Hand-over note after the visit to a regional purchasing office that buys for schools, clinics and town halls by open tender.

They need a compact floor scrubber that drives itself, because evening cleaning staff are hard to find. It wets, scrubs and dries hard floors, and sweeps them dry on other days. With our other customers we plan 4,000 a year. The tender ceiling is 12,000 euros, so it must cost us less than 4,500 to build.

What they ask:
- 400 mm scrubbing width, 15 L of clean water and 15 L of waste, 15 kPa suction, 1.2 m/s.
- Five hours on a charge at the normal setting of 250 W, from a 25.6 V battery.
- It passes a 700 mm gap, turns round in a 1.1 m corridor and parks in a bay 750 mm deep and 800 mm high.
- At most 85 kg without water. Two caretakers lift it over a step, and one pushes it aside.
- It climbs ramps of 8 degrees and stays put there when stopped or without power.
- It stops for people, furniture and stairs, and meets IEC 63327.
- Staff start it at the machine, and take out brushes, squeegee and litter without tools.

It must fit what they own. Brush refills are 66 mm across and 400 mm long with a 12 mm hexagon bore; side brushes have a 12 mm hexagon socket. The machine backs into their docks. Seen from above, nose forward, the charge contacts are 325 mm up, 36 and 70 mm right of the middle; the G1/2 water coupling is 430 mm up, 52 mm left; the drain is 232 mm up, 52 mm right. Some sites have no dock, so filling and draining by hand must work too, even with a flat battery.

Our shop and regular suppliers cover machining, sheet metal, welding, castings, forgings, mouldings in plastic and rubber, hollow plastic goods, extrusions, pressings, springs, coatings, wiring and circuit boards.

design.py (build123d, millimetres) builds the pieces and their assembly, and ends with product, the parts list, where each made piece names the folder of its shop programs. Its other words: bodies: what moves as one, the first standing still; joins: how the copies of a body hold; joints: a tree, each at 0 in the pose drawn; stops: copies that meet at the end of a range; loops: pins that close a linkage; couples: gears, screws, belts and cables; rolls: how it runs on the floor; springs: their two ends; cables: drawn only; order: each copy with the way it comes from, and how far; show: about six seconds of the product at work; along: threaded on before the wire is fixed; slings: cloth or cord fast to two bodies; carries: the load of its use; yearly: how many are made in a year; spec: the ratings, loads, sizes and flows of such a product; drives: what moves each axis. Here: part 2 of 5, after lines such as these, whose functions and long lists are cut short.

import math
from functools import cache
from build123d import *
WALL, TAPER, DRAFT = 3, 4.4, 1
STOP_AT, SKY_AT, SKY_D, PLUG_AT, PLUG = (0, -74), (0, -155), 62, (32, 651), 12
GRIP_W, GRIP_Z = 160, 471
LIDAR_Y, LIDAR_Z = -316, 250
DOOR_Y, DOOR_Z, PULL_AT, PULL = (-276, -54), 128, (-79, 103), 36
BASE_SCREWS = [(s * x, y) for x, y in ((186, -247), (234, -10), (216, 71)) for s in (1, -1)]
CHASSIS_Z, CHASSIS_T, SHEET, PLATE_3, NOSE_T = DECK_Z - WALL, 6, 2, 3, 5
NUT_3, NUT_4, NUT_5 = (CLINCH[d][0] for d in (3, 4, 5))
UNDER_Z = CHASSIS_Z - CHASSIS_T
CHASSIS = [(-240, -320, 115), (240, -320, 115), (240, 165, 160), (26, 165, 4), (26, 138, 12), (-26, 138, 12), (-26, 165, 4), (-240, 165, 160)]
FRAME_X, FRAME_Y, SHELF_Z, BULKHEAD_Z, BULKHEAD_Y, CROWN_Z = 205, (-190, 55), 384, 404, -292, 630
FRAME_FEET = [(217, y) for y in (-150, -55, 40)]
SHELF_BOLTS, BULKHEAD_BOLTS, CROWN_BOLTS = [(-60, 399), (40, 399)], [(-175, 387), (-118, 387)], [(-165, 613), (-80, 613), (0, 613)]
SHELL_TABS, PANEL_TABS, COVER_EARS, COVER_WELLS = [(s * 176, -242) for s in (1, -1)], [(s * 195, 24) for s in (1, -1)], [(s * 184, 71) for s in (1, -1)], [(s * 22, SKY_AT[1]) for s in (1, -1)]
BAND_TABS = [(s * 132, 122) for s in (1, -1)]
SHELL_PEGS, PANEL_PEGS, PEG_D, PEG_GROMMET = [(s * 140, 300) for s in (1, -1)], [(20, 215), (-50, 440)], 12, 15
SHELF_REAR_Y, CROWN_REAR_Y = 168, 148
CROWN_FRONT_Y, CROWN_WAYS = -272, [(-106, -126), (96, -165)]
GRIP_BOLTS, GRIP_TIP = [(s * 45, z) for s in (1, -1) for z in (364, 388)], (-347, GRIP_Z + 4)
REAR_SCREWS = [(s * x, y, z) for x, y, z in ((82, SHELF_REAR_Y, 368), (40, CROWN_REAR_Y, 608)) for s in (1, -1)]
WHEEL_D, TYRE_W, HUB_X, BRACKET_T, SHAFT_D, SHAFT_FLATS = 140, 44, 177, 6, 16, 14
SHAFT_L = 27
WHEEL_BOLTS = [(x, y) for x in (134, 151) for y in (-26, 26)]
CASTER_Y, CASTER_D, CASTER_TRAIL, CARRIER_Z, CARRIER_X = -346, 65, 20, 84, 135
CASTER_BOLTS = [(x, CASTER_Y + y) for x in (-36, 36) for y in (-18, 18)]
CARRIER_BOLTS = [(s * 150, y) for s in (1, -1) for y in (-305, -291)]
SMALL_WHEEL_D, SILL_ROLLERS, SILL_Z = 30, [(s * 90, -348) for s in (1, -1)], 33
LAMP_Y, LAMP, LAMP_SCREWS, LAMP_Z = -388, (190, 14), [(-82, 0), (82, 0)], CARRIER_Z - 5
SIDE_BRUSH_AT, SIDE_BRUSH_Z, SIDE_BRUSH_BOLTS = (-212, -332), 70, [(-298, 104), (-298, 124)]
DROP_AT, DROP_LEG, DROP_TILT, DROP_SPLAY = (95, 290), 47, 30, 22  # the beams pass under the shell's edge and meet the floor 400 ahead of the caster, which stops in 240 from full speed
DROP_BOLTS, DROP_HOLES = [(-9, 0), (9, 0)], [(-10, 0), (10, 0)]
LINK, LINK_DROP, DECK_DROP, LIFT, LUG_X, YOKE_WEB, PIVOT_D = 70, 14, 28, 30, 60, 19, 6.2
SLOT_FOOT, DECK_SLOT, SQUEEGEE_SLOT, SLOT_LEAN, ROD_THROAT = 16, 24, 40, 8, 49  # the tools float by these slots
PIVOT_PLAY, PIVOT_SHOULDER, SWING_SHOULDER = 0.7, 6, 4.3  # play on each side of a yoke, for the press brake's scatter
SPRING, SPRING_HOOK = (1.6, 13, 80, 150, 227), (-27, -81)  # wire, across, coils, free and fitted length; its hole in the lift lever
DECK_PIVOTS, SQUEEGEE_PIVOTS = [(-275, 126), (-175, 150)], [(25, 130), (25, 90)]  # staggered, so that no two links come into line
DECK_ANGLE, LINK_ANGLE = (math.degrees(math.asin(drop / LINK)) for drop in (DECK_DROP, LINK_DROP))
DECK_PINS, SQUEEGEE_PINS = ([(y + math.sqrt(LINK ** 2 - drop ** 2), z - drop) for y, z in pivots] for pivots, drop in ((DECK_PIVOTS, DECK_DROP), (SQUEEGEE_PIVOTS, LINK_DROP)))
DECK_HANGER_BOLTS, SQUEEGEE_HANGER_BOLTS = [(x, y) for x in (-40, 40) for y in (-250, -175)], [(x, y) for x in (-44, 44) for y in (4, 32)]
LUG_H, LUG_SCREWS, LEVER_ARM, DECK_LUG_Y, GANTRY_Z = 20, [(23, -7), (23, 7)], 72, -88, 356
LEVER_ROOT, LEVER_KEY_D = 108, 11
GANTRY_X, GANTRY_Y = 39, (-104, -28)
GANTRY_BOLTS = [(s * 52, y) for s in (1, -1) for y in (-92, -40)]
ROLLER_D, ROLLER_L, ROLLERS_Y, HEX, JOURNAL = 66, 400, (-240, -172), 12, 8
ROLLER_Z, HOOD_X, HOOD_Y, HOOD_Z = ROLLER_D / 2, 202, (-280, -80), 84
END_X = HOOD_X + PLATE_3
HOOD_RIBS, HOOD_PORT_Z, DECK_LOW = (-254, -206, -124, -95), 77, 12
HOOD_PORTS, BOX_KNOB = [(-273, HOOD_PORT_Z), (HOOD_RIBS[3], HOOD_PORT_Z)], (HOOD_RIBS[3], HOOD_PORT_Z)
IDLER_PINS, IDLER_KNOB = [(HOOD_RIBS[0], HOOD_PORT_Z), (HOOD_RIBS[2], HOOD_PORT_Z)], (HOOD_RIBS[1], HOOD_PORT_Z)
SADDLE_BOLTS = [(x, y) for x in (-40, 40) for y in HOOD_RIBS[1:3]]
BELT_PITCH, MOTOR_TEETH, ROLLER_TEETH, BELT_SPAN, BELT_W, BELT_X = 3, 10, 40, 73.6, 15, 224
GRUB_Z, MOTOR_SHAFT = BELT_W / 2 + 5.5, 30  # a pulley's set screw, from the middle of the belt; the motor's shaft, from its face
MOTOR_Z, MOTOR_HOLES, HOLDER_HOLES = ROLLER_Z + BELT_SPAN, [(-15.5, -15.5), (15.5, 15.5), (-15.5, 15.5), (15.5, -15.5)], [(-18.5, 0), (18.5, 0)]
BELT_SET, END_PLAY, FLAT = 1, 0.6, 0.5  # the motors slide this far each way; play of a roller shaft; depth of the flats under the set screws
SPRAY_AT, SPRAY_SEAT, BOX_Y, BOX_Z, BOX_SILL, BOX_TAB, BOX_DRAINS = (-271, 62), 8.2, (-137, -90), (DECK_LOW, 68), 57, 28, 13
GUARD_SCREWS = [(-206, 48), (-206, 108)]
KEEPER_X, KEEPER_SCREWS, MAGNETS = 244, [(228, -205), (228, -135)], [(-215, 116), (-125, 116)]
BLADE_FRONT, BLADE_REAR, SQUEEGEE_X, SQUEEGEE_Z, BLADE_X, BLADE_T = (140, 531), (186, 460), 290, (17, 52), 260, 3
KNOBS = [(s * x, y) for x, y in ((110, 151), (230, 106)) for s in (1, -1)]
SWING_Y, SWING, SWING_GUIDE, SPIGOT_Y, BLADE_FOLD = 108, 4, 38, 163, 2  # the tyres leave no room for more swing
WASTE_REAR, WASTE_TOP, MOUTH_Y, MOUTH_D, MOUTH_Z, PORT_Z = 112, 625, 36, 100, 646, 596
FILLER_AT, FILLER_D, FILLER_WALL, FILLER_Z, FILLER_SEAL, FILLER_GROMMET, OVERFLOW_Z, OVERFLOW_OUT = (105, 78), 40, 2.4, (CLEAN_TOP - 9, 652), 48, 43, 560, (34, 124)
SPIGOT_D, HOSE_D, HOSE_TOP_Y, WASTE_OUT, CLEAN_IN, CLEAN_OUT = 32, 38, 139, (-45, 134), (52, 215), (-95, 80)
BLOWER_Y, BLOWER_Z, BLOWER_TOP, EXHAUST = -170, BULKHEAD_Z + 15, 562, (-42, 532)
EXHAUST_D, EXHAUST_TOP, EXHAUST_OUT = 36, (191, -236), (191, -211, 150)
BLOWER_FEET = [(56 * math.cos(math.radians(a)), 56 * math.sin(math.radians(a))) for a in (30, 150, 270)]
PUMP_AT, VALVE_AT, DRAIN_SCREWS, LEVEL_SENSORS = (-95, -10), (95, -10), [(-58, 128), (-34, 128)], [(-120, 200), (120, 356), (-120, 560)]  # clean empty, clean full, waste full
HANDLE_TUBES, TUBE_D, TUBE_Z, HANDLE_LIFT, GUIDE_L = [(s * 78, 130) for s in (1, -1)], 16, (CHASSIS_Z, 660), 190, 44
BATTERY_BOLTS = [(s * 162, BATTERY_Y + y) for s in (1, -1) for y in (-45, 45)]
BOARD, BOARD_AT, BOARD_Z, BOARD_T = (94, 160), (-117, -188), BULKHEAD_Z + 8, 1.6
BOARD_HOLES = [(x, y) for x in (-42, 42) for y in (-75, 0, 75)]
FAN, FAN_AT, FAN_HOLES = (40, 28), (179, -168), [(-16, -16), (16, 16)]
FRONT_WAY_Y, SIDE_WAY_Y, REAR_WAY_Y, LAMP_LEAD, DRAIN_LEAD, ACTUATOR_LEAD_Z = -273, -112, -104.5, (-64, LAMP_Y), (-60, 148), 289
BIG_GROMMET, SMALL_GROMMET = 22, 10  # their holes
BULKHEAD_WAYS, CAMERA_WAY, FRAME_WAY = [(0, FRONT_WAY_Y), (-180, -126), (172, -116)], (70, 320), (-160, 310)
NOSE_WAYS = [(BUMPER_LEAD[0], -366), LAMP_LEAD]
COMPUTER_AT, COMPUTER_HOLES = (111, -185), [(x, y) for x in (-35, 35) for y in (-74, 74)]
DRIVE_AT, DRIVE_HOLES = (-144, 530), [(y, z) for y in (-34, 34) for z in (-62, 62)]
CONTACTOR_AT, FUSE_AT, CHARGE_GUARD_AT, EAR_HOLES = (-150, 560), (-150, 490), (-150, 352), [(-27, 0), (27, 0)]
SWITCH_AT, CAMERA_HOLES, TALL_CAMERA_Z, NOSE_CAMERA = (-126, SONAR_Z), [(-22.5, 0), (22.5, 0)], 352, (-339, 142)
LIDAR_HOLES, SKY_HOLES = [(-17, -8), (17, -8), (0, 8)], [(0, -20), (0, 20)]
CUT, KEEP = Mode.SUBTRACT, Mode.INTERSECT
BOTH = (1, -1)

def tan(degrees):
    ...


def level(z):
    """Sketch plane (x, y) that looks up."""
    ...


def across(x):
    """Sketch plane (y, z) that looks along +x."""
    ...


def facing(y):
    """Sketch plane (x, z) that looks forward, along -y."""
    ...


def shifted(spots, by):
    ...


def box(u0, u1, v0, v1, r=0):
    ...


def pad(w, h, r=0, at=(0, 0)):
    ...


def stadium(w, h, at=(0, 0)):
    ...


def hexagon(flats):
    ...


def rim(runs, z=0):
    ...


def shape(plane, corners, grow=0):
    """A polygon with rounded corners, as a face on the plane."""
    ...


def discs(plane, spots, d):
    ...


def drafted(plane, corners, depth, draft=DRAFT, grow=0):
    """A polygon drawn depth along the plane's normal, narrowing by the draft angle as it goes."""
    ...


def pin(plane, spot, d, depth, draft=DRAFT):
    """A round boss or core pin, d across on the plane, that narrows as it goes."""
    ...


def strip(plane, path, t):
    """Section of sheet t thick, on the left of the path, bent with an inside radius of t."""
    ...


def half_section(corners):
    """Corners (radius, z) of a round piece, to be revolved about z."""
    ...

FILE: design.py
def make_door_pull():
    with BuildPart() as pull:
        add(drafted(Plane.XY, pad(PULL, PULL, 3), 1.5, 3))
        add(drafted(Plane.XY, pad(PULL - 4, PULL - 4, 3.5), -9, 0.5))
        fillet(pull.edges().group_by(Axis.Z)[0], 3)
        add(drafted(level(1.5), pad(PULL - 8, PULL - 8, 1.5), -8.5, 2), mode=CUT)
        fillet(pull.faces().filter_by(Plane.XY).sort_by(Axis.Z)[1].edges(), 1)
    return pull.part


def make_stop_body():
    with BuildPart() as stop:
        revolve(half_section([(0, 14), (12, 14), (12, 2), (18, 1.2), (18, 0), (11, 0), (11, -14), (9, -14), (9, -28), (0, -28)]), Axis.Z)
    return stop.part


def make_stop_head():
    with BuildPart() as head:
        revolve(half_section([(0, 28), (15, 27, 4), (15, 18), (12, 16), (12, 14), (0, 14)]), Axis.Z)
        with Locations((0, 0, 24)), PolarLocations(17.6, 10):  # flutes, to twist it free
            Cylinder(3.5, 12, mode=CUT)
    return head.part


def make_stop_nut():
    with BuildPart() as nut:
        revolve(half_section([(11, 0), (14.5, 0), (14.5, -6), (11, -6)]), Axis.Z)
    return nut.part


def make_lidar():
    """Hangs upside down from its flange at z = 0."""
    with BuildPart() as lidar:
        revolve(half_section([(0, 0), (27, 0), (27, -42), (24, -45), (24, -55), (21, -56), (20, -75, 3), (0, -75)]), Axis.Z)
        extrude(discs(Plane.XY, LIDAR_HOLES, 3), -7, mode=CUT)
    return lidar.part


# ======================================================================================== Chassis and frame
# All of this is hidden. In sheet pieces a hole of 3, 4, 5 or 6 is tapped at that size; 3.4, 4.5, 5.5 and 6.6 are clearance holes.
def mirrored(spots):
    return [(s * x, y) for s in BOTH for x, y in spots]


def turned_about(spots, at, degrees):
    return [tuple(Vector(*at) + Vector(*spot).rotate(Axis.Z, degrees))[:2] for spot in spots]


def end_holes(at, span):
    return [(at[0], at[1] - span / 2), (at[0], at[1] + span / 2)]


PUMP_SCREWS, VALVE_SCREWS = end_holes(PUMP_AT, 104), end_holes(VALVE_AT, 56)
# The harness rises through lined slots in front of the battery and beside it: (length in x, length in y, places)
FRONT_SLOTS, CHASSIS_SLOTS, BULKHEAD_SLOTS = (72, 14, mirrored([(95, FRONT_WAY_Y)])), (44, 18, mirrored([(176, SIDE_WAY_Y)])), (22, 66, [(-180, -200)])


def slots(*kinds):
    return [stadium(w, h, spot) for w, h, spots in kinds for spot in spots]


def make_chassis():
    front, tab = CHASSIS[0][1], NOSE_CAMERA[0]
    with BuildPart() as chassis:
        extrude(shape(level(UNDER_Z), CHASSIS), CHASSIS_T)
        extrude(strip(across(-40), [(front + 5, CHASSIS_Z), (tab, CHASSIS_Z), (tab, NOSE_CAMERA[1] - 14)], CHASSIS_T), 80)
        for d, spots in ((6, mirrored(WHEEL_BOLTS) + BATTERY_BOLTS), (5.5, DECK_HANGER_BOLTS + GANTRY_BOLTS), (5, mirrored(FRAME_FEET) + CARRIER_BOLTS + SQUEEGEE_HANGER_BOLTS),
                         (4, BASE_SCREWS + KEEPER_SCREWS + PUMP_SCREWS + VALVE_SCREWS), (4.5, DRAIN_SCREWS), (36, [CLEAN_OUT]), (EXHAUST_D + 1, [EXHAUST_OUT[:2]]), (SMALL_GROMMET, [DRAIN_LEAD]),
                         (EXHAUST_D + 1, [FAN_AT]), (13, [OVERFLOW_OUT])):
            extrude(discs(level(UNDER_Z), spots, d), CHASSIS_T, mode=CUT)
        for window in [box(1 - GANTRY_X, 17, -106, -27, 10), *slots(FRONT_SLOTS, CHASSIS_SLOTS)]:
            extrude(shape(level(UNDER_Z), window), CHASSIS_T, mode=CUT)
        extrude(discs(facing(tab), shifted(CAMERA_HOLES, (0, NOSE_CAMERA[1])), 3.4), -CHASSIS_T, mode=CUT)
    return chassis.part


def make_frame_side(side):
    inner = FRAME_X - SHEET
    face = across(side * inner)
    front, rear = FRAME_Y
    edge = [(front, CHASSIS_Z + 5, 3), (-166, CHASSIS_Z + 5), (-166, CHASSIS_Z), (rear, CHASSIS_Z), (rear, CROWN_Z - 5, 5), (front, CROWN_Z - 5, 5)]
    path = [(FRAME_X + 21, CHASSIS_Z), (inner, CHASSIS_Z), (inner, CROWN_Z)]
    with BuildPart() as frame:
        extrude(strip(facing(rear), [(side * x, z) for x, z in path[::-side]], SHEET), rear - front)
        extrude(shape(across(0), edge), 300, both=True, mode=KEEP)
        for window in (box(-90, -20, 485, 565, 12), box(-90, -20, 215, 350, 12)):
            extrude(shape(face, window), side * SHEET, mode=CUT)
        fittings = [(4.5, shifted(DRIVE_HOLES, DRIVE_AT))] if side > 0 else [(NUT_4, [spot for at in (CONTACTOR_AT, FUSE_AT, CHARGE_GUARD_AT) for spot in shifted(EAR_HOLES, at)]), (BIG_GROMMET, [FRAME_WAY])]
        for d, spots in [(4.5, SHELF_BOLTS + BULKHEAD_BOLTS), (NUT_4, CROWN_BOLTS), (PEG_GROMMET, PANEL_PEGS), (22.3, [SWITCH_AT]), *fittings]:
            extrude(discs(face, spots, d), side * SHEET, mode=CUT)
        extrude(discs(level(CHASSIS_Z), [(side * x, y) for x, y in FRAME_FEET], 5.5), SHEET, mode=CUT)
    return frame.part


def make_left_frame():
    return make_frame_side(1)


def make_right_frame():
    return make_frame_side(-1)


def make_tank_shelf():
    """Carries the waste tank, with a stop behind it, lies over the clean one, and guides the handle's tubes."""
    low, x, rear = SHELF_Z - SHEET, FRAME_X - SHEET, SHELF_REAR_Y - 4
    plan = [(-x + 4, -97), (x - 4, -97), (x - 4, 140, 70), (100, 140, 6), (100, rear), (62, rear), (62, WASTE_REAR - 1, 8), (-62, WASTE_REAR - 1, 8), (-62, rear), (-100, rear), (-100, 140, 6), (-x + 4, 140, 70)]
    with BuildPart() as shelf:
        extrude(shape(level(low), plan), SHEET)
        extrude(strip(facing(52), [(-x, SHELF_Z + 24), (-x, low), (x, low), (x, SHELF_Z + 24)], SHEET), 149)
        for x0 in (62, -100):
            extrude(strip(across(x0), [(SHELF_REAR_Y, low - 24), (SHELF_REAR_Y, SHELF_Z), (rear - 5, SHELF_Z)], SHEET), 38)
        extrude(strip(across(-20), [(WASTE_REAR - 6, low), (WASTE_REAR + 3, low), (WASTE_REAR + 3, SHELF_Z + 22)], SHEET), 56)
        extrude(discs(level(low), HANDLE_TUBES, TUBE_D + 2), SHEET, mode=CUT)
        extrude(discs(level(low), [FILLER_AT], FILLER_D + 6), SHEET, mode=CUT)
        extrude(discs(across(-x), SHELF_BOLTS, NUT_4), 2 * x, mode=CUT)
        extrude(discs(facing(SHELF_REAR_Y), [(x, z) for x, y, z in REAR_SCREWS[:2]], NUT_4), SHEET, mode=CUT)
    return shelf.part


def make_bulkhead():
    """Shelf over the battery for blower and boards, front wall for camera, grip and drop sensors, and ledge for the lidar."""
    low, x = BULKHEAD_Z - SHEET, FRAME_X - SHEET
    plan = [(-x + 4, -100), (-x + 4, -235, 20), (-170, BULKHEAD_Y + 4), (170, BULKHEAD_Y + 4), (x - 4, -235, 20), (x - 4, -100)]
    wall = [(-32, 240), (32, 240), (32, 268, 5), (170, 282, 10), (170, 420), (-170, 420), (-170, 282, 10), (-32, 268, 5)]
    with BuildPart() as bulkhead:
        extrude(strip(across(-170), [(BULKHEAD_Y + 10, BULKHEAD_Z), (BULKHEAD_Y, BULKHEAD_Z), (BULKHEAD_Y, LIDAR_Z + 30)], SHEET), 340)
        extrude(strip(across(-170), [(LIDAR_Y - 20, LIDAR_Z), (BULKHEAD_Y + SHEET, LIDAR_Z), (BULKHEAD_Y + SHEET, LIDAR_Z + 40)], SHEET), 340)
        extrude(shape(facing(-200), wall), 200, mode=KEEP)
        extrude(shape(level(low), plan), SHEET)
        extrude(strip(facing(-100), [(x, low - 24), (x, BULKHEAD_Z), (-x, BULKHEAD_Z), (-x, low - 24)], SHEET), 90)
        for d, spots in ((4.2, shifted(BOARD_HOLES, BOARD_AT)), (NUT_4, shifted(COMPUTER_HOLES, COMPUTER_AT)), (4.5, shifted(BLOWER_FEET, (0, BLOWER_Y))), (BIG_GROMMET, BULKHEAD_WAYS),
                         (SPIGOT_D + 1, [FAN_AT]), (NUT_3, shifted(FAN_HOLES, FAN_AT))):
            extrude(discs(level(low), spots, d), SHEET, mode=CUT)
        for window in [*slots(FRONT_SLOTS, BULKHEAD_SLOTS), box(-78, -40, -108, -90, 3), pad(80, 44, 20, (EXHAUST_TOP[0] + 18, EXHAUST_TOP[1]))]:
            extrude(shape(level(low), window), SHEET, mode=CUT)
        for d, spots in ((3.4, turned_about(CAMERA_HOLES, (0, TALL_CAMERA_Z), 90)), (PEG_GROMMET, SHELL_PEGS), (BIG_GROMMET, [CAMERA_WAY]), (NUT_5, GRIP_BOLTS),
                         (NUT_3, [spot for s in BOTH for spot in turned_about(DROP_BOLTS, (s * DROP_AT[0], DROP_AT[1]), s * DROP_SPLAY)])):
            extrude(discs(facing(BULKHEAD_Y), spots, d), -SHEET, mode=CUT)
        extrude(discs(across(-x), BULKHEAD_BOLTS, NUT_4), 2 * x, mode=CUT)
        extrude(discs(level(LIDAR_Z), shifted(LIDAR_HOLES, (0, LIDAR_Y)), 3.4), SHEET, mode=CUT)
    return bulkhead.part


GUIDE_SCREWS = [(x + dx, y) for x, y in HANDLE_TUBES for dx in (-16, 16)]


def make_crown_plate():
    """Ties the frame sides at the top; all upper covers are screwed to it. It roofs the electrics, and a lip keeps drips from running off in front."""
    low, x, rear = CROWN_Z - SHEET, FRAME_X + SHEET, CROWN_REAR_Y - 4
    plan = [(-x + 4, -190), (-196, -250, 12), (196, -250, 12), (x - 4, -190), (x - 4, rear, 125), (-x + 4, rear, 125)]
    with BuildPart() as crown:
        extrude(shape(level(low), plan), SHEET)
        extrude(strip(facing(15), [(x, low - 24), (x, CROWN_Z), (-x, CROWN_Z), (-x, low - 24)], SHEET), 200)
        extrude(strip(across(-150), [(CROWN_FRONT_Y, CROWN_Z + 10), (CROWN_FRONT_Y, low), (CROWN_FRONT_Y + 30, low)], SHEET), 300)
        for x0 in (26, -54):
            extrude(strip(across(x0), [(CROWN_REAR_Y, low - 30), (CROWN_REAR_Y, CROWN_Z), (rear - 5, CROWN_Z)], SHEET), 28)
        for d, spots in ((NUT_4, SHELL_TABS + PANEL_TABS + COVER_EARS + COVER_WELLS + BAND_TABS), (NUT_3, shifted(SKY_HOLES, SKY_AT)), (3.8, GUIDE_SCREWS), (TUBE_D + 1, HANDLE_TUBES), (MOUTH_D + 34, [(0, MOUTH_Y)]),
                         (BIG_GROMMET, CROWN_WAYS), (FILLER_GROMMET, [FILLER_AT])):
            extrude(discs(level(low), spots, d), SHEET, mode=CUT)
        extrude(discs(across(-x), CROWN_BOLTS, 4.5), 2 * x, mode=CUT)
        extrude(discs(facing(CROWN_REAR_Y), [(x, z) for x, y, z in REAR_SCREWS[2:]], NUT_4), SHEET, mode=CUT)
    return crown.part


def make_grip_bracket():
    """Lies over the hand grip of the front shell, and takes a lift there to the bulkhead."""
    (tip, under), low, half = GRIP_TIP, GRIP_BOLTS[0][1] - 10, GRIP_W / 2 - 4
    with BuildPart() as bracket:
        extrude(strip(across(-half), [(BULKHEAD_Y, low), (BULKHEAD_Y, under + PLATE_3), (tip, under + PLATE_3)], PLATE_3), 2 * half)
        for window in (box(-16, 16, low - 10, TALL_CAMERA_Z + 49, 4), *(box(s * 58, s * 90, low - 10, TALL_CAMERA_Z + 49, 4) for s in BOTH)):
            extrude(shape(facing(BULKHEAD_Y), window), PLATE_3, mode=CUT)
        extrude(discs(facing(BULKHEAD_Y), GRIP_BOLTS, 5.5), PLATE_3, mode=CUT)
    return bracket.part


DROP_TAB = Pos(0, -DROP_LEG) * Rot(DROP_TILT, 0, 0) * Pos(0, -12, SHEET)


def make_drop_bracket():
    """Drawn on the bulkhead's front wall; its tab aims a drop sensor out through the lidar's slot."""
    end = Vector(-DROP_LEG, 0) + Vector(-19, 0).rotate(Axis.Z, DROP_TILT)
    with BuildPart() as bracket:
        extrude(strip(across(-16), [(end.X, end.Y), (-DROP_LEG, 0), (7, 0)], SHEET), 32)
        extrude(discs(Plane.XY, DROP_BOLTS, 3.4), SHEET, mode=CUT)
        extrude(discs(Plane(DROP_TAB), DROP_HOLES, 3.4), -SHEET, mode=CUT)
    return bracket.part


def make_door_keeper():
    with BuildPart() as keeper:
        extrude(strip(facing(-112), [(KEEPER_X, 106), (KEEPER_X, UNDER_Z), (221, UNDER_Z)], SHEET), 116)
        extrude(discs(level(UNDER_Z), KEEPER_SCREWS, 4.5), -SHEET, mode=CUT)
    return keeper.part


# ======================================================================================== Running gear
def shaft_hole(play=0):
    """Round with two flats, as on the hub motor's shaft."""
    with BuildSketch() as hole:
        Circle((SHAFT_D + play) / 2)
        Rectangle(SHAFT_FLATS + play, 30, mode=KEEP)
    return hole.sketch


def make_wheel_bracket():
    axle = WHEEL_D / 2
    with BuildPart() as bracket:
        extrude(strip(facing(40), [(HUB_X, axle - 26), (HUB_X, UNDER_Z), (123, UNDER_Z)], BRACKET_T), 80)
        extrude(shape(across(0), [(-26, axle - 26, 18), (26, axle - 26, 18), (40, 125, 20), (40, 170), (-40, 170), (-40, 125, 20)]), 200, mode=KEEP)
        extrude(across(HUB_X) * Pos(0, axle) * shaft_hole(0.3), -BRACKET_T, mode=CUT)
        extrude(discs(level(UNDER_Z), WHEEL_BOLTS, 6.6), -BRACKET_T, mode=CUT)
    return bracket.part


def make_hub_stator():
    """Fixed shaft with the wound stack; z = 0 is its shoulder."""
    with BuildPart() as stator:
        revolve(half_section([(4, -SHAFT_L), (SHAFT_D / 2 - 0.7, -SHAFT_L), (SHAFT_D / 2, 0.7 - SHAFT_L), (SHAFT_D / 2, 0), (12.5, 0), (12.5, 3), (10, 3), (10, 23), (32, 23), (32, 13), (52, 13), (52, 43), (32, 43), (32, 29), (10, 29), (10, 52), (0, 52), (0, 10), (4, 10)]), Axis.Z)
        for s in BOTH:
            extrude(shape(Plane.XY, box(s * SHAFT_FLATS / 2, s * 12, -9, 9)), -SHAFT_L, mode=CUT)
    return stator.part


def make_hub_rotor():
    """Magnet drum with its two covers and sealed bearings."""
    with BuildPart() as rotor:
        revolve(half_section([(10.05, 3.1), (21, 3.1), (24, 6), (63, 6), (63, 50), (53, 50), (44, 57, 6), (15.5, 57), (15.5, 56), (14.5, 56), (14.5, 57.5), (0, 58), (0, 53), (10.05, 53), (10.05, 42), (22, 42), (22, 45), (52.6, 45), (52.6, 11), (22, 11), (22, 14), (10.05, 14)]), Axis.Z)
        with PolarLocations(58, 6, 30):
            with Locations((0, 0, 50)):
                Cylinder(2.8, 3.6)
                with Locations((0, 0, 1.8)):
                    Cylinder(1.2, 2.4, mode=CUT)
    return rotor.part


def make_tyre():
    low, high = 6, 6 + TYRE_W
    with BuildPart() as tyre:
        revolve(half_section([(63, low), (WHEEL_D / 2, low, 4), (WHEEL_D / 2, high, 4), (63, high)]), Axis.Z)
        for z, start in ((low + 7, 0), (high - 7, 7.5)):
            with Locations((0, 0, z)), PolarLocations(WHEEL_D / 2, 24, start + 3.75):
                Box(3.6, 2.5, 16, mode=CUT)
    return tyre.part


def small_castor_holes(at):
    return end_holes(at, 14)


def make_nose_carrier():
    """Hangs under the chassis and carries caster, sill rollers and lamp."""
    x, low, foot = CARRIER_X, CARRIER_Z, UNDER_Z - NOSE_T
    edge = x - 2 * NOSE_T
    plan = [(-edge, -283), (-edge, -376, 10), (-100, -398, 10), (100, -398, 10), (edge, -376, 10), (edge, -283)]
    holes = [(6.6, CASTER_BOLTS), (4.5, [h for at in SILL_ROLLERS for h in small_castor_holes(at)]), (NUT_3, shifted(LAMP_SCREWS, (0, LAMP_Y))), (SMALL_GROMMET, NOSE_WAYS)]
    with BuildPart() as carrier:
        extrude(shape(level(low), plan), NOSE_T)
        extrude(strip(facing(-283), [(-x - 25, foot), (-x, foot), (-x, low), (x, low), (x, foot), (x + 25, foot)], NOSE_T), 34)
        extrude(shape(level(low), box(-80, 80, -289, -270, 4)), NOSE_T, mode=CUT)
        for d, spots in holes:
            extrude(discs(level(low), spots, d), NOSE_T, mode=CUT)
        extrude(discs(level(UNDER_Z), CARRIER_BOLTS, 5.5), -NOSE_T, mode=CUT)
        extrude(discs(across(-x), SIDE_BRUSH_BOLTS, 5), NOSE_T, mode=CUT)
    return carrier.part


def make_caster_plate():
    """z = 0 is its mounting face."""
    with BuildPart() as plate:
        extrude(shape(Plane.XY, pad(88, 54, 7)), -3)
        revolve(half_section([(0, -3), (24, -3), (24, -8), (7, -8), (7, -13), (11, -13), (11, -15), (0, -15)]), Axis.Z)
        extrude(discs(Plane.XY, shifted(CASTER_BOLTS, (0, -CASTER_Y)), 6.6), -3, mode=CUT)
    return plate.part


def make_caster_fork():
    axle = (CASTER_TRAIL, CASTER_D / 2 - CARRIER_Z)
    with BuildPart() as fork:
        revolve(half_section([(7.05, -8.1), (24, -8.1), (24, -17.5), (0, -17.5), (0, -15.2), (11.2, -15.2), (11.2, -12.9), (7.05, -12.9)]), Axis.Z)
        extrude(shape(across(-5), [(-20, -17), (axle[0] - 14, axle[1] - 14, 10), (axle[0] + 14, axle[1] - 14, 10), (axle[0] + 14, -28, 10), (22, -17)]), 10)
        extrude(discs(across(-5), [axle], 10.1), 10, mode=CUT)
    return fork.part


def make_caster_wheels():
    half = [(5, 5.2), (CASTER_D / 2, 5.2, 2), (CASTER_D / 2, 26, 5), (23, 26), (22, 23), (9, 23), (8, 26), (0, 26)]
    with BuildPart() as wheels:
        revolve(half_section([(r, -z, *rest) for r, z, *rest in half[::-1]] + half), Axis.Z)
    return wheels.part


def make_small_fork(height):
    """Rigid castor; z = 0 is its mounting face."""
    with BuildPart() as fork:
        extrude(shape(across(-9), [(-12, 0), (-12, -8), (-7, -height - 6, 5), (7, -height - 6, 5), (12, -8), (12, 0)]), 18)
        extrude(shape(across(-6.2), box(-20, 20, -height - 10, -8)), 12.4, mode=CUT)
        extrude(discs(across(-9), [(0, -height)], 5.1), 18, mode=CUT)
        extrude(discs(Plane.XY, small_castor_holes((0, 0)), 4), -8, mode=CUT)
    return fork.part


def make_small_wheel():
    r = SMALL_WHEEL_D / 2
    with BuildPart() as wheel:
        revolve(half_section([(0, -9), (2.5, -9), (2.5, -6), (r, -6, 3), (r, 6, 3), (2.5, 6), (2.5, 9), (0, 9)]), Axis.Z)
    return wheel.part


def make_lamp_board():
    with BuildPart() as board:
        extrude(shape(Plane.XY, pad(*LAMP, 2)), BOARD_T)
        extrude(discs(Plane.XY, LAMP_SCREWS, 3.2), BOARD_T, mode=CUT)
    return board.part


def diffuser_room():
    room = drafted(level(4), pad(LAMP[0] + 2, LAMP[1] + 1.6, 2), -12)
    return room.fillet(0.9, room.edges().group_by(Axis.Z)[0])


def make_diffuser():
    """A clear tray round the lamp board, whose lit face lies at z = 0."""
    with BuildPart() as diffuser:
        add(drafted(level(1), pad(LAMP[0] + 5.4, LAMP[1] + 5, 3.7), -10.8))
        fillet(diffuser.edges().group_by(Axis.Z)[0], 2.7)
        add(diffuser_room(), mode=CUT)
        for spot in LAMP_SCREWS:
            add(pin(Plane.XY, spot, 6.4, -8.5, -DRAFT))
            add(pin(level(0), spot, 3.6, -10, 0.5), mode=CUT)
    return diffuser.part


def make_drop_sensor():
    """z = 0 is its back."""
    with BuildPart() as sensor:
        extrude(shape(Plane.XY, pad(30, 14, 2)), 14)
        extrude(discs(Plane.XY, DROP_HOLES, 3), 7, mode=CUT)
        extrude(discs(level(14), [(-6, 0), (6, 0)], 7), -1, mode=CUT)
    return sensor.part


GEARMOTOR_HOLES = turned_about([(-14, 0), (14, 0)], (0, 0), 90)


def make_brush_bracket():
    x, y = SIDE_BRUSH_AT
    plan = [(-CARRIER_X + 1, -310), (-CARRIER_X + 1, -286), (-175, -286, 10), (x - 22, y + 22, 16), (x - 22, y - 24, 16), (x + 20, y - 24, 16), (-165, -310, 10)]
    with BuildPart() as bracket:
        extrude(strip(facing(-286), [(x - 30, SIDE_BRUSH_Z), (-CARRIER_X, SIDE_BRUSH_Z), (-CARRIER_X, 134)], PLATE_3), 80)
        extrude(shape(level(SIDE_BRUSH_Z), plan), 80, mode=KEEP)
        extrude(discs(level(SIDE_BRUSH_Z), [SIDE_BRUSH_AT], 12.3), PLATE_3, mode=CUT)
        extrude(discs(level(SIDE_BRUSH_Z), shifted(GEARMOTOR_HOLES, SIDE_BRUSH_AT), 3.4), PLATE_3, mode=CUT)
        extrude(discs(across(-CARRIER_X), SIDE_BRUSH_BOLTS, 5.5), -PLATE_3, mode=CUT)
    return bracket.part


def make_gearmotor():
    """z = 0 is its mounting face; the shaft points down."""
    with BuildPart() as motor:
        revolve(half_section([(3.05, -3), (6, -3), (6, 0), (18.5, 0), (18.5, 24), (17, 24), (17, 60, 2), (0, 60), (0, 12.1), (5.1, 12.1), (5.1, 7.9), (3.05, 7.9)]), Axis.Z)
        extrude(discs(Plane.XY, GEARMOTOR_HOLES, 3), 7, mode=CUT)
    return motor.part


def make_gearmotor_shaft():
    with BuildPart() as shaft:
        revolve(half_section([(0, -22), (2.5, -22), (3, -21.5), (3, 8), (5, 8), (5, 12), (0, 12)]), Axis.Z)
        extrude(shape(level(-22), box(2.5, 4, -4, 4)), 15, mode=CUT)
        extrude(discs(level(-22), [(0, 0)], 3), 8, mode=CUT)
    return shaft.part


def hub_socket():
    """A cone that leads the shaft into its D-shaped seat, and the hole for the screw that keeps it there; the flat takes all the torque."""
    return pin(level(-14), (0, 0), 6.1, 8, -0.6) - drafted(level(-14), box(2.55, 5, -5, 5), 9, 0.6) + pin(level(-6), (0, 0), 6.3, 7, -2) + pin(level(-14), (0, 0), 3.4, -2.5)


def make_brush_hub():
    """The side brush is pushed onto this hexagon for sweeping. z = 0 is its top."""
    with BuildPart() as hub:
        add(pin(Plane.XY, (0, 0), 40, -3, 3))
        add(drafted(level(-3), hexagon(12), -13.5))
        fillet(hub.edges().filter_by(GeomType.LINE).filter_by_position(Axis.Z, -3.1, -2.9), 0.5)
        add(hub_socket(), mode=CUT)
    return hub.part


# ======================================================================================== Lifts
def eared_web(spots, web_z, y0, y1):
    """A flat web with a pair of rounded ears bent from it at each pivot; web_z is its outer face."""
    way = math.copysign(1, spots[0][1] - web_z)
    with BuildPart() as web:
        for y, z in spots:
            tip = z + way * 10
            extrude(strip(facing(y + 10), [(-way * LUG_X, tip), (-way * LUG_X, web_z), (way * LUG_X, web_z), (way * LUG_X, tip)], PLATE_3), 20)
        ends = [shape(across(0), [(y - 10, web_z), (y - 10, z + way * 10, 10), (y + 10, z + way * 10, 10), (y + 10, web_z)]) for y, z in spots]
        extrude(ends, 80, both=True, mode=KEEP)
        extrude(shape(level(web_z), box(2 * PLATE_3 - LUG_X, LUG_X - 2 * PLATE_3, y0, y1, 2)), way * PLATE_3)
        extrude(discs(across(0), spots, PIVOT_D), 80, both=True, mode=CUT)
    return web.part


def make_deck_hanger():
    with BuildPart() as hanger:
        add(eared_web(DECK_PIVOTS, UNDER_Z, DECK_PIVOTS[0][0] - 14, DECK_PIVOTS[1][0] + 14))
        extrude(discs(level(UNDER_Z), DECK_HANGER_BOLTS, NUT_5), -PLATE_3, mode=CUT)
    return hanger.part


def make_deck_saddle():
    with BuildPart() as saddle:
        add(eared_web(DECK_PINS, HOOD_Z, DECK_PINS[0][0] - 14, DECK_LUG_Y + 14))
        extrude(discs(level(HOOD_Z), SADDLE_BOLTS, 5.5), PLATE_3, mode=CUT)
        extrude(discs(level(HOOD_Z), shifted(LUG_SCREWS, (0, DECK_LUG_Y)), 3), PLATE_3, mode=CUT)
    return saddle.part


YOKE_X = LUG_X + PIVOT_PLAY + 1 + PLATE_3


def make_yoke():
    """Two links in one piece. The fixed pivot is the x axis, the links run along +y and the web lies below them."""
    low = -YOKE_WEB - PLATE_3
    cheek = [(-10, 10, 10), (-10, -10, 10), (22, -10, 3), (22, low), (LINK - 22, low), (LINK - 22, -10, 3), (LINK + 10, -10, 10), (LINK + 10, 10, 10)]
    with BuildPart() as yoke:
        extrude(strip(facing(LINK + 10), [(-YOKE_X, 10), (-YOKE_X, low), (YOKE_X, low), (YOKE_X, 10)], PLATE_3), LINK + 20)
        extrude(shape(across(0), cheek), 80, both=True, mode=KEEP)
        extrude(discs(across(0), [(0, 0), (LINK, 0)], 10), 80, both=True, mode=CUT)
    return yoke.part


def make_lift_lever():
    """A yoke whose web runs forward to the squeegee's actuator and spring. The hanger's rear screws go in through its wide root, the front ones beside it."""
    edge = [(LEVER_ROOT / 2, 23), (LEVER_ROOT / 2, -2, 5), (38, -11, 5), (33, -LEVER_ARM - 15, 5)]
    x, y = SQUEEGEE_HANGER_BOLTS[-1]
    key_y = (y - SQUEEGEE_PIVOTS[0][0]) / math.cos(math.radians(LINK_ANGLE)) + (YOKE_WEB + PLATE_3 / 2) * tan(LINK_ANGLE)
    with BuildPart() as lever:
        add(make_yoke())
        extrude(shape(level(-YOKE_WEB), [(-u, *rest) for u, *rest in edge] + edge[::-1]), -PLATE_3)
        extrude(discs(level(-YOKE_WEB), [(s * x, key_y) for s in BOTH], LEVER_KEY_D), -PLATE_3, mode=CUT)
        extrude(discs(level(-YOKE_WEB), shifted(LUG_SCREWS, (0, -LEVER_ARM)), 3), -PLATE_3, mode=CUT)
        extrude(discs(level(-YOKE_WEB), [SPRING_HOOK], 4.5), -PLATE_3, mode=CUT)
    return lever.part


def make_squeegee_hanger():
    y = SQUEEGEE_PIVOTS[0][0]
    with BuildPart() as hanger:
        extrude(strip(facing(42), [(LUG_X, 70), (LUG_X, UNDER_Z), (-LUG_X, UNDER_Z), (-LUG_X, 70)], PLATE_3), 48)
        extrude(shape(across(0), [(-6, UNDER_Z), (-6, 148, 6), (y - 11, 79, 9), (y + 10, 79, 9), (y + 10, 116, 10), (42, 148, 6), (42, UNDER_Z)]), 80, both=True, mode=KEEP)
        extrude(discs(across(0), SQUEEGEE_PIVOTS, PIVOT_D), 80, both=True, mode=CUT)
        extrude(discs(level(UNDER_Z), SQUEEGEE_HANGER_BOLTS, 5.5), -PLATE_3, mode=CUT)
    return hanger.part


SWING_Z = SQUEEGEE_Z[1] + PLATE_3
SWING_PLAY = SWING_GUIDE * tan(SWING)


def make_squeegee_carrier():
    y, low = SQUEEGEE_PINS[0][0], SWING_Z + 1.1
    with BuildPart() as carrier:
        extrude(strip(facing(126), [(-LUG_X, 140), (-LUG_X, low), (LUG_X, low), (LUG_X, 140)], PLATE_3), 43)
        extrude(shape(across(0), [(83, low), (126, low), (126, 74, 6), (y + 11, 126, 9), (83, 126, 9)]), 80, both=True, mode=KEEP)
        extrude(discs(across(0), SQUEEGEE_PINS, PIVOT_D), 80, both=True, mode=CUT)
        extrude(discs(level(low), [(0, SWING_Y)], 10), PLATE_3, mode=CUT)
        for s in BOTH:
            extrude(shape(level(low), stadium(10.4, 10.4 + 2 * SWING_PLAY, (s * SWING_GUIDE, SWING_Y))), PLATE_3, mode=CUT)
    return carrier.part

def make_swing_plate():
    x, y = KNOBS[0]
    plan = [(-56, 94, 10), (56, 94, 10), (x + 16, y - 16, 10), (x + 16, y + 13, 10), (40, y + 13, 8), (26, 132, 10), (-26, 132, 10), (-40, y + 13, 8), (-x - 16, y + 13, 10), (-x - 16, y - 16, 10)]
    with BuildPart() as plate:
        extrude(shape(level(SQUEEGEE_Z[1]), plan), PLATE_3)
        extrude(discs(level(SQUEEGEE_Z[1]), [(k * SWING_GUIDE, SWING_Y) for k in (-1, 0, 1)], PIVOT_D), PLATE_3, mode=CUT)
        for u, v in KNOBS[:2]:  # open to the rear: a squeegee that strikes something slips out from under its knobs
            extrude(shape(level(SQUEEGEE_Z[1]), stadium(5.5, 45.5, (u, v + 20))), PLATE_3, mode=CUT)
    return plate.part


def lug_blank(cheek):
    """Takes an actuator's fork; its foot stands on z = 0."""
    with BuildPart() as lug:
        extrude(strip(facing(17), [(-PLATE_3 / 2, 80), (-PLATE_3 / 2, 0), (31, 0)], PLATE_3), 34)
        extrude(shape(across(0), cheek), 40, both=True, mode=KEEP)
        extrude(discs(Plane.XY, LUG_SCREWS, 3.4), PLATE_3, mode=CUT)
    return lug.part


def make_lug():
    with BuildPart() as lug:
        add(lug_blank([(-17, 0), (17, 0), (17, 14, 3), (5, LUG_H + 7, 5), (-5, LUG_H + 7, 5), (-17, 14, 3)]))
        extrude(discs(across(0), [(0, LUG_H)], PIVOT_D), 3, both=True, mode=CUT)
    return lug.part


def floating_lug(slot, lean):
    """The actuator's pin runs in a slot, so that the tool follows the floor."""
    def leaned(corners):
        return [(*turned_about([(u, v)], (0, SLOT_FOOT), lean)[0], r) for u, v, r in corners]

    with BuildPart() as lug:
        add(lug_blank([(-13, 0), (13, 0), (13, 14, 3), *leaned([(7.5, 6, 4), (7.5, slot + 7, 7), (-7.5, slot + 7, 7), (-7.5, 6, 4)]), (-13, 14, 3)]))
        extrude(shape(across(0), leaned(stadium(6.4, 6.4 + slot, (0, slot / 2)))), 3, both=True, mode=CUT)
    return lug.part


def make_slotted_lug():
    return floating_lug(DECK_SLOT, 0)


def make_long_lug():
    return floating_lug(SQUEEGEE_SLOT, SLOT_LEAN)


def make_squeegee_spring():
    """Pulls the lever's tongue up, and so presses the blades on the floor."""
    wire, outer, _, _, fitted = SPRING
    return make_ring(outer - 2 * wire, outer, fitted)


LEVER_PLACE = Location((0, *SQUEEGEE_PIVOTS[0]), (-LINK_ANGLE, 0, 0))
LEVER_LUG = LEVER_PLACE * Pos(0, -LEVER_ARM, -YOKE_WEB)
DECK_LUG = Pos(0, DECK_LUG_Y, HOOD_Z + PLATE_3)
ROD_EYES = [(lug * Pos(0, 0, z)).position for lug, z in ((DECK_LUG, SLOT_FOOT + DECK_SLOT), (LEVER_LUG, SLOT_FOOT))]  # each tool hangs at the end of its slot
CASE_EYES = [Vector(0, eye.Y, GANTRY_Z - LUG_H) for eye in ROD_EYES]
SPRING_AT = tuple((LEVER_PLACE * Pos(*SPRING_HOOK, -YOKE_WEB)).position)[:2]
SPRING_Z = (GANTRY_Z - SPRING[-1], GANTRY_Z)


GANTRY_MID = sum(GANTRY_Y) / 2
POST_WAYS = [(GANTRY_MID + s * 21.5, ACTUATOR_LEAD_Z) for s in BOTH]


def make_gantry_post():
    x, (y0, y1) = GANTRY_X, GANTRY_Y
    with BuildPart() as post:
        extrude(strip(facing(y1), [(x + 21, GANTRY_Z), (x, GANTRY_Z), (x, CHASSIS_Z), (x + 21, CHASSIS_Z)], PLATE_3), y1 - y0)
        extrude(discs(level(CHASSIS_Z), GANTRY_BOLTS[:2], NUT_5), GANTRY_Z - CHASSIS_Z, mode=CUT)
        extrude(discs(across(x), [(GANTRY_MID + s * 21.5, CASE_EYES[0].Z) for s in BOTH], 14), PLATE_3, mode=CUT)
        extrude(discs(across(x), POST_WAYS, SMALL_GROMMET), PLATE_3, mode=CUT)
    return post.part


def make_gantry_plate():
    with BuildPart() as plate:
        extrude(shape(level(GANTRY_Z), box(-GANTRY_X - 21, GANTRY_X + 21, *GANTRY_Y, 11)), PLATE_3)
        extrude(discs(level(GANTRY_Z), GANTRY_BOLTS + end_holes(SPRING_AT, 11), 5.5), PLATE_3, mode=CUT)  # the spring hooks over the bar between two holes
        extrude(discs(level(GANTRY_Z), [spot for eye in CASE_EYES for spot in shifted(LUG_SCREWS, (0, eye.Y))], 3), PLATE_3, mode=CUT)
    return plate.part


def fork_end(way, throat):
    """An actuator's forked eye round the origin, open toward way along z."""
    with BuildPart() as fork:
        extrude(shape(across(-6), [(-7, -way * (throat + 6)), (7, -way * (throat + 6)), (7, way * 7, 7), (-7, way * 7, 7)]), 12)
        extrude(shape(across(-1.7), box(-8, 8, -way * throat, way * 8)), 3.4, mode=CUT)
        extrude(discs(across(-6), [(0, 0)], 6), 12, mode=CUT)
    return fork.part


def make_actuator_case():
    with BuildPart() as case:
        revolve(half_section([(0, -15), (16.5, -15, 3), (16.5, -88), (12, -92), (12, -120), (8.05, -120), (8.05, -48), (0, -48)]), Axis.Z)
        add(fork_end(1, 10))
    return case.part


def make_actuator_rod():
    with BuildPart() as rod:
        revolve(half_section(box(0, 8, ROD_THROAT + 5, ROD_THROAT + 79)), Axis.Z)
        add(fork_end(-1, ROD_THROAT))
    return rod.part


def make_clevis_pin():
    """ISO 2341 pattern with a groove for a DIN 6799 clip; z = 0 is under its head."""
    with BuildPart() as clevis:
        revolve(half_section([(0, 2), (5, 2), (5, 0), (3, 0), (3, -12.1), (2.5, -12.1), (2.5, -12.85), (3, -12.85), (3, -14.5), (2.5, -15), (0, -15)]), Axis.Z)
    return clevis.part


def make_clip():
    with BuildPart() as clip:
        extrude(discs(Plane.XY, [(0, 0)], 11), 0.7)
        extrude(discs(Plane.XY, [(0, 0)], 5), 0.7, mode=CUT)
        extrude(shape(Plane.XY, box(0, 6, -2.05, 2.05)), 0.7, mode=CUT)
    return clip.part


def make_bush():
    """Flanged plain bearing 8 x 10; its flange lies on z = 0."""
    with BuildPart() as bush:
        revolve(half_section([(4.03, 0), (7.5, 0), (7.5, 1), (5.03, 1), (5.03, 3.6), (4.8, 4), (4.03, 4)]), Axis.Z)
    return bush.part


def make_shoulder_screw(shoulder, thread):
    """8 mm shoulder on M6; z = 0 is where the shoulder seats."""
    with BuildPart() as screw:
        revolve(half_section([(0, -thread), (2.4, -thread), (3, 0.6 - thread), (3, 0), (4, 0), (4, shoulder), (6.5, shoulder), (6.5, shoulder + 4, 0.8), (0, shoulder + 4)]), Axis.Z)
        extrude(shape(level(shoulder + 4), hexagon(4)), -3, mode=CUT)
    return screw.part


# ======================================================================================== Brush deck
def make_hood():
    """An aluminium profile with ribs for screws and pins, a seat for the spray bar and a rail for the debris box."""
    with BuildPart() as hood:
        extrude(hood_section(-HOOD_X), 2 * HOOD_X)
        extrude(discs(across(-HOOD_X), HOOD_PORTS, 5), 12, mode=CUT)
        extrude(discs(across(HOOD_X), [BOX_KNOB, IDLER_KNOB, *IDLER_PINS], 5), -12, mode=CUT)
        extrude(discs(level(HOOD_Z), SADDLE_BOLTS, 5), -12, mode=CUT)
    return hood.part


def hood_section(x=0):
    (front, rear), top, under = HOOD_Y, HOOD_Z, HOOD_Z - WALL
    (spray_y, spray_z), rail_y, rail_z = SPRAY_AT, BOX_Y[1] + 0.6, BOX_Z[1] - SHEET - 0.2
    ribs = [corner for y in HOOD_RIBS for corner in ((y - 5, under, 1), (y - 5, top - 12, 2), (y + 5, top - 12, 2), (y + 5, under, 1))]
    seat = [(front + WALL, spray_z - 6, 1), (spray_y + 6.5, spray_z - 6, 4), (spray_y + 6.5, spray_z + 5, 3), (front + 12, spray_z + 9, 3)]
    rail = [(rear - WALL, 59, 0.5), (rail_y + 2.6, 59, 0.5), (rail_y + 2.6, rail_z, 1), (rail_y, rail_z, 1), (rail_y, 56, 1)]
    relief = [(DECK_LUG_Y - 10, top - 0.6), (DECK_LUG_Y - 10.5, top)]  # under the lug's screws
    edge = [(front, top, 4), (front, 22, 1), (front + WALL, 22, 1), *seat, (front + 12, under, 1), *ribs, (rear - WALL, under, 1), *rail, (rear, 56, 1), (rear, top - 0.6, 4), *relief]
    with BuildSketch() as section:
        add(shape(Plane.XY, edge))
        add(discs(Plane.XY, HOOD_PORTS, 4.2), mode=CUT)
        add(discs(Plane.XY, [SPRAY_AT], SPRAY_SEAT), mode=CUT)
        add(shape(Plane.XY, pad(4.4, 8, 0, (spray_y, spray_z - 4))), mode=CUT)
    return across(x) * section.sketch.face()


def roller_spots(offsets, z):
    return [spot for y in ROLLERS_Y for spot in shifted(offsets, (y, z))]


def bearing_holes():
    return discs(Plane.XY, roller_spots([(0, 0)], ROLLER_Z), 17) + discs(Plane.XY, roller_spots(HOLDER_HOLES, ROLLER_Z), 3)


def make_drive_plate():
    (front, rear), low = HOOD_Y, DECK_LOW - 1
    top = [(ROLLERS_Y[1] + 30, HOOD_Z + 1, 4), (ROLLERS_Y[1] + 30, MOTOR_Z + 24, 8), (ROLLERS_Y[0] - 30, MOTOR_Z + 24, 8), (front - 1, HOOD_Z, 8)]
    with BuildPart() as plate:
        extrude(shape(Plane.XY, [(front - 1, 22, 6), (front + 20, low, 10), (rear, low, 8), (rear, HOOD_Z + 1, 4), *top]), PLATE_3)
        extrude(bearing_holes(), PLATE_3, mode=CUT)
        for d, spots in ((5.5, HOOD_PORTS), (SPRAY_SEAT, [SPRAY_AT]), (3, GUARD_SCREWS)):
            extrude(discs(Plane.XY, spots, d), PLATE_3, mode=CUT)
        for d, spots in ((22.2, [(0, 0)]), (3.4, MOTOR_HOLES)):  # slots, to tension the belts
            extrude([shape(Plane.XY, stadium(d, d + 2 * BELT_SET, spot)) for spot in roller_spots(spots, MOTOR_Z)], PLATE_3, mode=CUT)
        extrude(shape(Plane.XY, pad(BOX_TAB + 0.4, 3.4, 0, (sum(BOX_Y) / 2, BOX_Z[1] - 1.5))), PLATE_3, mode=CUT)
    return plate.part


def make_idler_plate():
    """Sits on two pins under one knob, clear of spray bar and debris box, and comes out through the door."""
    front, step, rear, ear, top = DOOR_Y[0] + 2, SPRAY_AT[0] + 9, BOX_Y[0] - 2, IDLER_PINS[1][0] + 10, HOOD_Z + 1
    edge = [(front, 22, 6), (front + 14, DECK_LOW, 10), (rear, DECK_LOW, 8), (rear, BOX_Z[1] + 1.5, 2), (ear, BOX_Z[1] + 1.5, 5), (ear, top, 5), (step, top, 5), (step, 54, 4), (front, 48, 4)]
    with BuildPart() as plate:
        extrude(shape(Plane.XY, edge), PLATE_3)
        extrude(bearing_holes(), PLATE_3, mode=CUT)
        for d, spots in ((5.2, IDLER_PINS), (5.5, [IDLER_KNOB])):
            extrude(discs(Plane.XY, spots, d), PLATE_3, mode=CUT)
    return plate.part


BEARING_SEAT = (21.96, 7)


def make_bearing_holder(stock=0):
    """Bored seat for a 608 bearing, which the end plate closes."""
    with BuildPart() as holder:
        add(drafted(Plane.XY, [(-24.5, -5, 4), (0, -17, 14), (24.5, -5, 4), (24.5, 5, 4), (0, 17, 14), (-24.5, 5, 4)], 3, 2))
        add(pin(Plane.XY, (0, 0), 27.6, 9))
        add(pin(Plane.XY, (0, 0), BEARING_SEAT[0] - 2 * stock, BEARING_SEAT[1] - stock, 2 * stock), mode=CUT)
        add(pin(Plane.XY, (0, 0), 18, 10), mode=CUT)
        extrude(discs(Plane.XY, HOLDER_HOLES, 3.4), 3, mode=CUT)
    return holder.part


SHAFT_ENDS, FLAT_L, SHOULDER_D, HEX_TURNED, IDLER_JOURNAL = (-BELT_X - GRUB_Z - 4, END_X + 7.5), 8, 11, 14, 7.96
GROOVE_D, GROOVE_W, GROOVE_AT = 5.5, 2, END_X + 3.5


def make_roller_shaft():
    """Hexagon bar with a journal at each end; z runs along the robot's x. The idler plate with its bearings slides off by hand; an O-ring makes their inner rings turn."""
    r, idler, step, corner = JOURNAL / 2, IDLER_JOURNAL / 2, SHOULDER_D / 2, HEX_TURNED / 2
    low, high = SHAFT_ENDS
    driven_end = [(0, low), (r - 0.5, low), (r, low + 0.5), (r, -END_X), (step, -END_X), (step, -HOOD_X), (corner, 1.5 - HOOD_X)]
    idler_end = [(corner, HOOD_X - 1.5), (step, HOOD_X), (step, END_X - END_PLAY), (idler, END_X - END_PLAY), (idler, high - 0.5), (idler - 0.5, high), (0, high)]
    with BuildPart() as shaft:
        extrude(shape(level(low), hexagon(HEX)), high - low)
        revolve(half_section(driven_end + idler_end), Axis.Z, mode=KEEP)
        revolve(half_section(box(GROOVE_D / 2, r, GROOVE_AT - GROOVE_W / 2, GROOVE_AT + GROOVE_W / 2)), Axis.Z, mode=CUT)
        extrude(shape(level(low), box(-r, r, r - FLAT, r)), FLAT_L, mode=CUT)
    return shaft.part


def make_roller(rows):
    """Rows of bristles on a core with a hexagon bore."""
    with BuildPart() as roller:
        with BuildSketch():
            Circle(17)
            with PolarLocations(25, rows):
                Rectangle(18, 5)
            Circle(ROLLER_D / 2, mode=KEEP)
            add(shape(Plane.XY, hexagon(HEX + 0.1)), mode=CUT)
        extrude(amount=ROLLER_L / 2, both=True)
    return roller.part


def make_roller_motor():
    """42 mm brushless motor; z = 0 is its mounting face."""
    with BuildPart() as motor:
        extrude(shape(Plane.XY, pad(42, 42, 5)), -92)
        revolve(half_section([(0, 0), (11, 0), (11, 2), (0, 2)]), Axis.Z)
        revolve(half_section([(0, -80.1), (2.55, -80.1), (2.55, -70.1), (11.5, -70.1), (11.5, -11.9), (2.55, -11.9), (2.55, 2), (0, 2)]), Axis.Z, mode=CUT)
        extrude(discs(Plane.XY, MOTOR_HOLES, 3), -7, mode=CUT)
    return motor.part


def make_motor_rotor():
    with BuildPart() as rotor:
        revolve(half_section([(0, -80), (2.5, -80), (2.5, -70), (11, -70), (11, -12), (2.5, -12), (2.5, MOTOR_SHAFT - 0.5), (2, MOTOR_SHAFT), (0, MOTOR_SHAFT)]), Axis.Z)
        extrude(shape(level(5), box(-3, 3, -3, FLAT - 2.5)), MOTOR_SHAFT - 5, mode=CUT)
    return rotor.part


def pulley_radius(teeth):
    return teeth * BELT_PITCH / (2 * math.pi) - 0.38  # HTD 3M: the pitch line lies 0.38 outside the teeth


def make_pulley(teeth, bore, hub_d, hub_z, grub, flanged):
    """z = 0 is the middle of the belt; the set screw lies along +x in the hub."""
    r, half = pulley_radius(teeth), BELT_W / 2 + 0.5
    with BuildPart() as pulley:
        with BuildSketch():
            Circle(r)
            with PolarLocations(r - 0.3, teeth, 180 / teeth):
                Circle(0.9, mode=CUT)
        extrude(amount=half, both=True)
        for s in BOTH * flanged:
            extrude(discs(level(s * half), [(0, 0)], 2 * r + 3.6), s * 0.8)
        extrude(discs(level(math.copysign(half, hub_z)), [(0, 0)], hub_d), math.copysign(8.5, hub_z))
        extrude(discs(Plane.XY, [(0, 0)], bore), 20, both=True, mode=CUT)
        extrude(discs(across(0), [(0, hub_z)], grub), hub_d, mode=CUT)
    return pulley.part


def make_belt():
    """225-3M round both pulleys; the roller's axis is z and the motor's lies along +y."""
    big, small = pulley_radius(ROLLER_TEETH), pulley_radius(MOTOR_TEETH)
    lean = math.degrees(math.asin((big - small) / BELT_SPAN))

    def loop(grow):
        low, high = Vector(0, 0), Vector(0, BELT_SPAN)
        right, left = Vector(1, 0).rotate(Axis.Z, lean), Vector(-1, 0).rotate(Axis.Z, -lean)
        a, b, c, d = low + right * (big + grow), high + right * (small + grow), high + left * (small + grow), low + left * (big + grow)
        return Face(rim([(a, b, None, 0), (b, c, high, 180 - 2 * lean), (c, d, None, 0), (d, a, low, 180 + 2 * lean)]))

    with BuildPart() as belt:
        extrude(loop(1.2), BELT_W / 2, both=True)
        extrude(loop(0), BELT_W, both=True, mode=CUT)
    return belt.part


GUARD_DEPTH = 40
GUARD = [(ROLLERS_Y[0] - 26, DECK_LOW, 20), (ROLLERS_Y[1] + 26, DECK_LOW, 20), (ROLLERS_Y[1] + 26, 42, 8), (ROLLERS_Y[1] + 21, 54, 8), (ROLLERS_Y[1] + 21, MOTOR_Z + 21, 6), (ROLLERS_Y[0] - 26, MOTOR_Z + 21, 6)]


def guard_wells(grow=0):
    return [pin(level(SHEET - grow), spot, 7.4 + 2 * grow, GUARD_DEPTH - SHEET + (0.5 if grow else 1), -0.6) for spot in GUARD_SCREWS]


def guard_room():
    room = drafted(Plane.XY, GUARD, GUARD_DEPTH - SHEET, 1, 0)
    return room.fillet(SHEET / 2, room.edges().group_by(Axis.Z)[-1])


def make_belt_guard():
    """Drawn on the drive plate's outer face."""
    with BuildPart() as guard:
        add(drafted(Plane.XY, GUARD, GUARD_DEPTH, 1, SHEET))
        fillet(guard.edges().group_by(Axis.Z)[-1], 3)
        add(guard_room(), mode=CUT)
        add(guard_wells(SHEET))
        add(guard_wells(), mode=CUT)
        extrude(discs(Plane.XY, GUARD_SCREWS, 3.4), SHEET, mode=CUT)
    return guard.part


def box_plan():
    front, rear = BOX_Y
    return box(0.4 - HOOD_X, HOOD_X + SHEET, front, rear, 6)


def box_room():
    return drafted(level(BOX_Z[1] + 1), box_plan(), BOX_Z[0] + SHEET - BOX_Z[1] - 1, 1, -SHEET)


def box_mouth():
    return drafted(level(BOX_SILL), box(12 - HOOD_X, HOOD_X - 12, BOX_Y[0] - 5, BOX_Y[0] + 6), 30, -3)


def make_debris_box(drilled=True):
    """A drawer: it slides out through the door on the hood's rail. The rollers throw litter over its front wall, and water leaves by its floor."""
    (low, high), (front, rear), middle = BOX_Z, BOX_Y, sum(BOX_Y) / 2
    inner, outer, half = 0.4 - HOOD_X, HOOD_X + SHEET, BOX_TAB / 2
    tab = [(2 - HOOD_X, middle - half), (2 - HOOD_X, middle + half), (-END_X, middle + half), (-END_X - 4, middle + half - 4), (-END_X - 4, middle - half + 4), (-END_X, middle - half)]
    with BuildPart() as tray:
        add(drafted(level(high), box_plan(), low - high))
        fillet(tray.edges().group_by(Axis.Z)[0], 4)
        add(drafted(level(high), tab, -3))
        add(drafted(level(high), box(inner, outer, rear - 7, rear + 6), -SHEET, 0))
        add(drafted(level(high - SHEET), box(inner, outer, rear + 4, rear + 6), -4))
        add(drafted(level(high), [(HOOD_X - 6, front), (outer + 26, front, 13), (outer + 26, front + 28, 13), (HOOD_X - 6, front + 28)], -3))  # finger ring
        add(pin(level(high), (outer + 12, front + 14), 19, -4, -DRAFT), mode=CUT)
        add(box_room(), mode=CUT)
        add(box_mouth(), mode=CUT)
        add(drafted(level(high), box(HOOD_X, outer, BOX_KNOB[0] - 10, BOX_KNOB[0] + 10), HOOD_Z + 2 - high, 0.55))  # ear for its knob
        for k in range(BOX_DRAINS):
            extrude(shape(level(low), stadium(2, 30, (30 * (k - BOX_DRAINS // 2), middle))), SHEET, mode=CUT)
        if drilled:
            extrude(discs(across(HOOD_X), [BOX_KNOB], 5.5), SHEET, mode=CUT)
    return tray.part


SPRAY_D, SPRAY_ENDS, JET_D, SPRAY_JETS = 8, (-END_X, END_X + 10), 1, [-175 + 50 * k for k in range(8)]
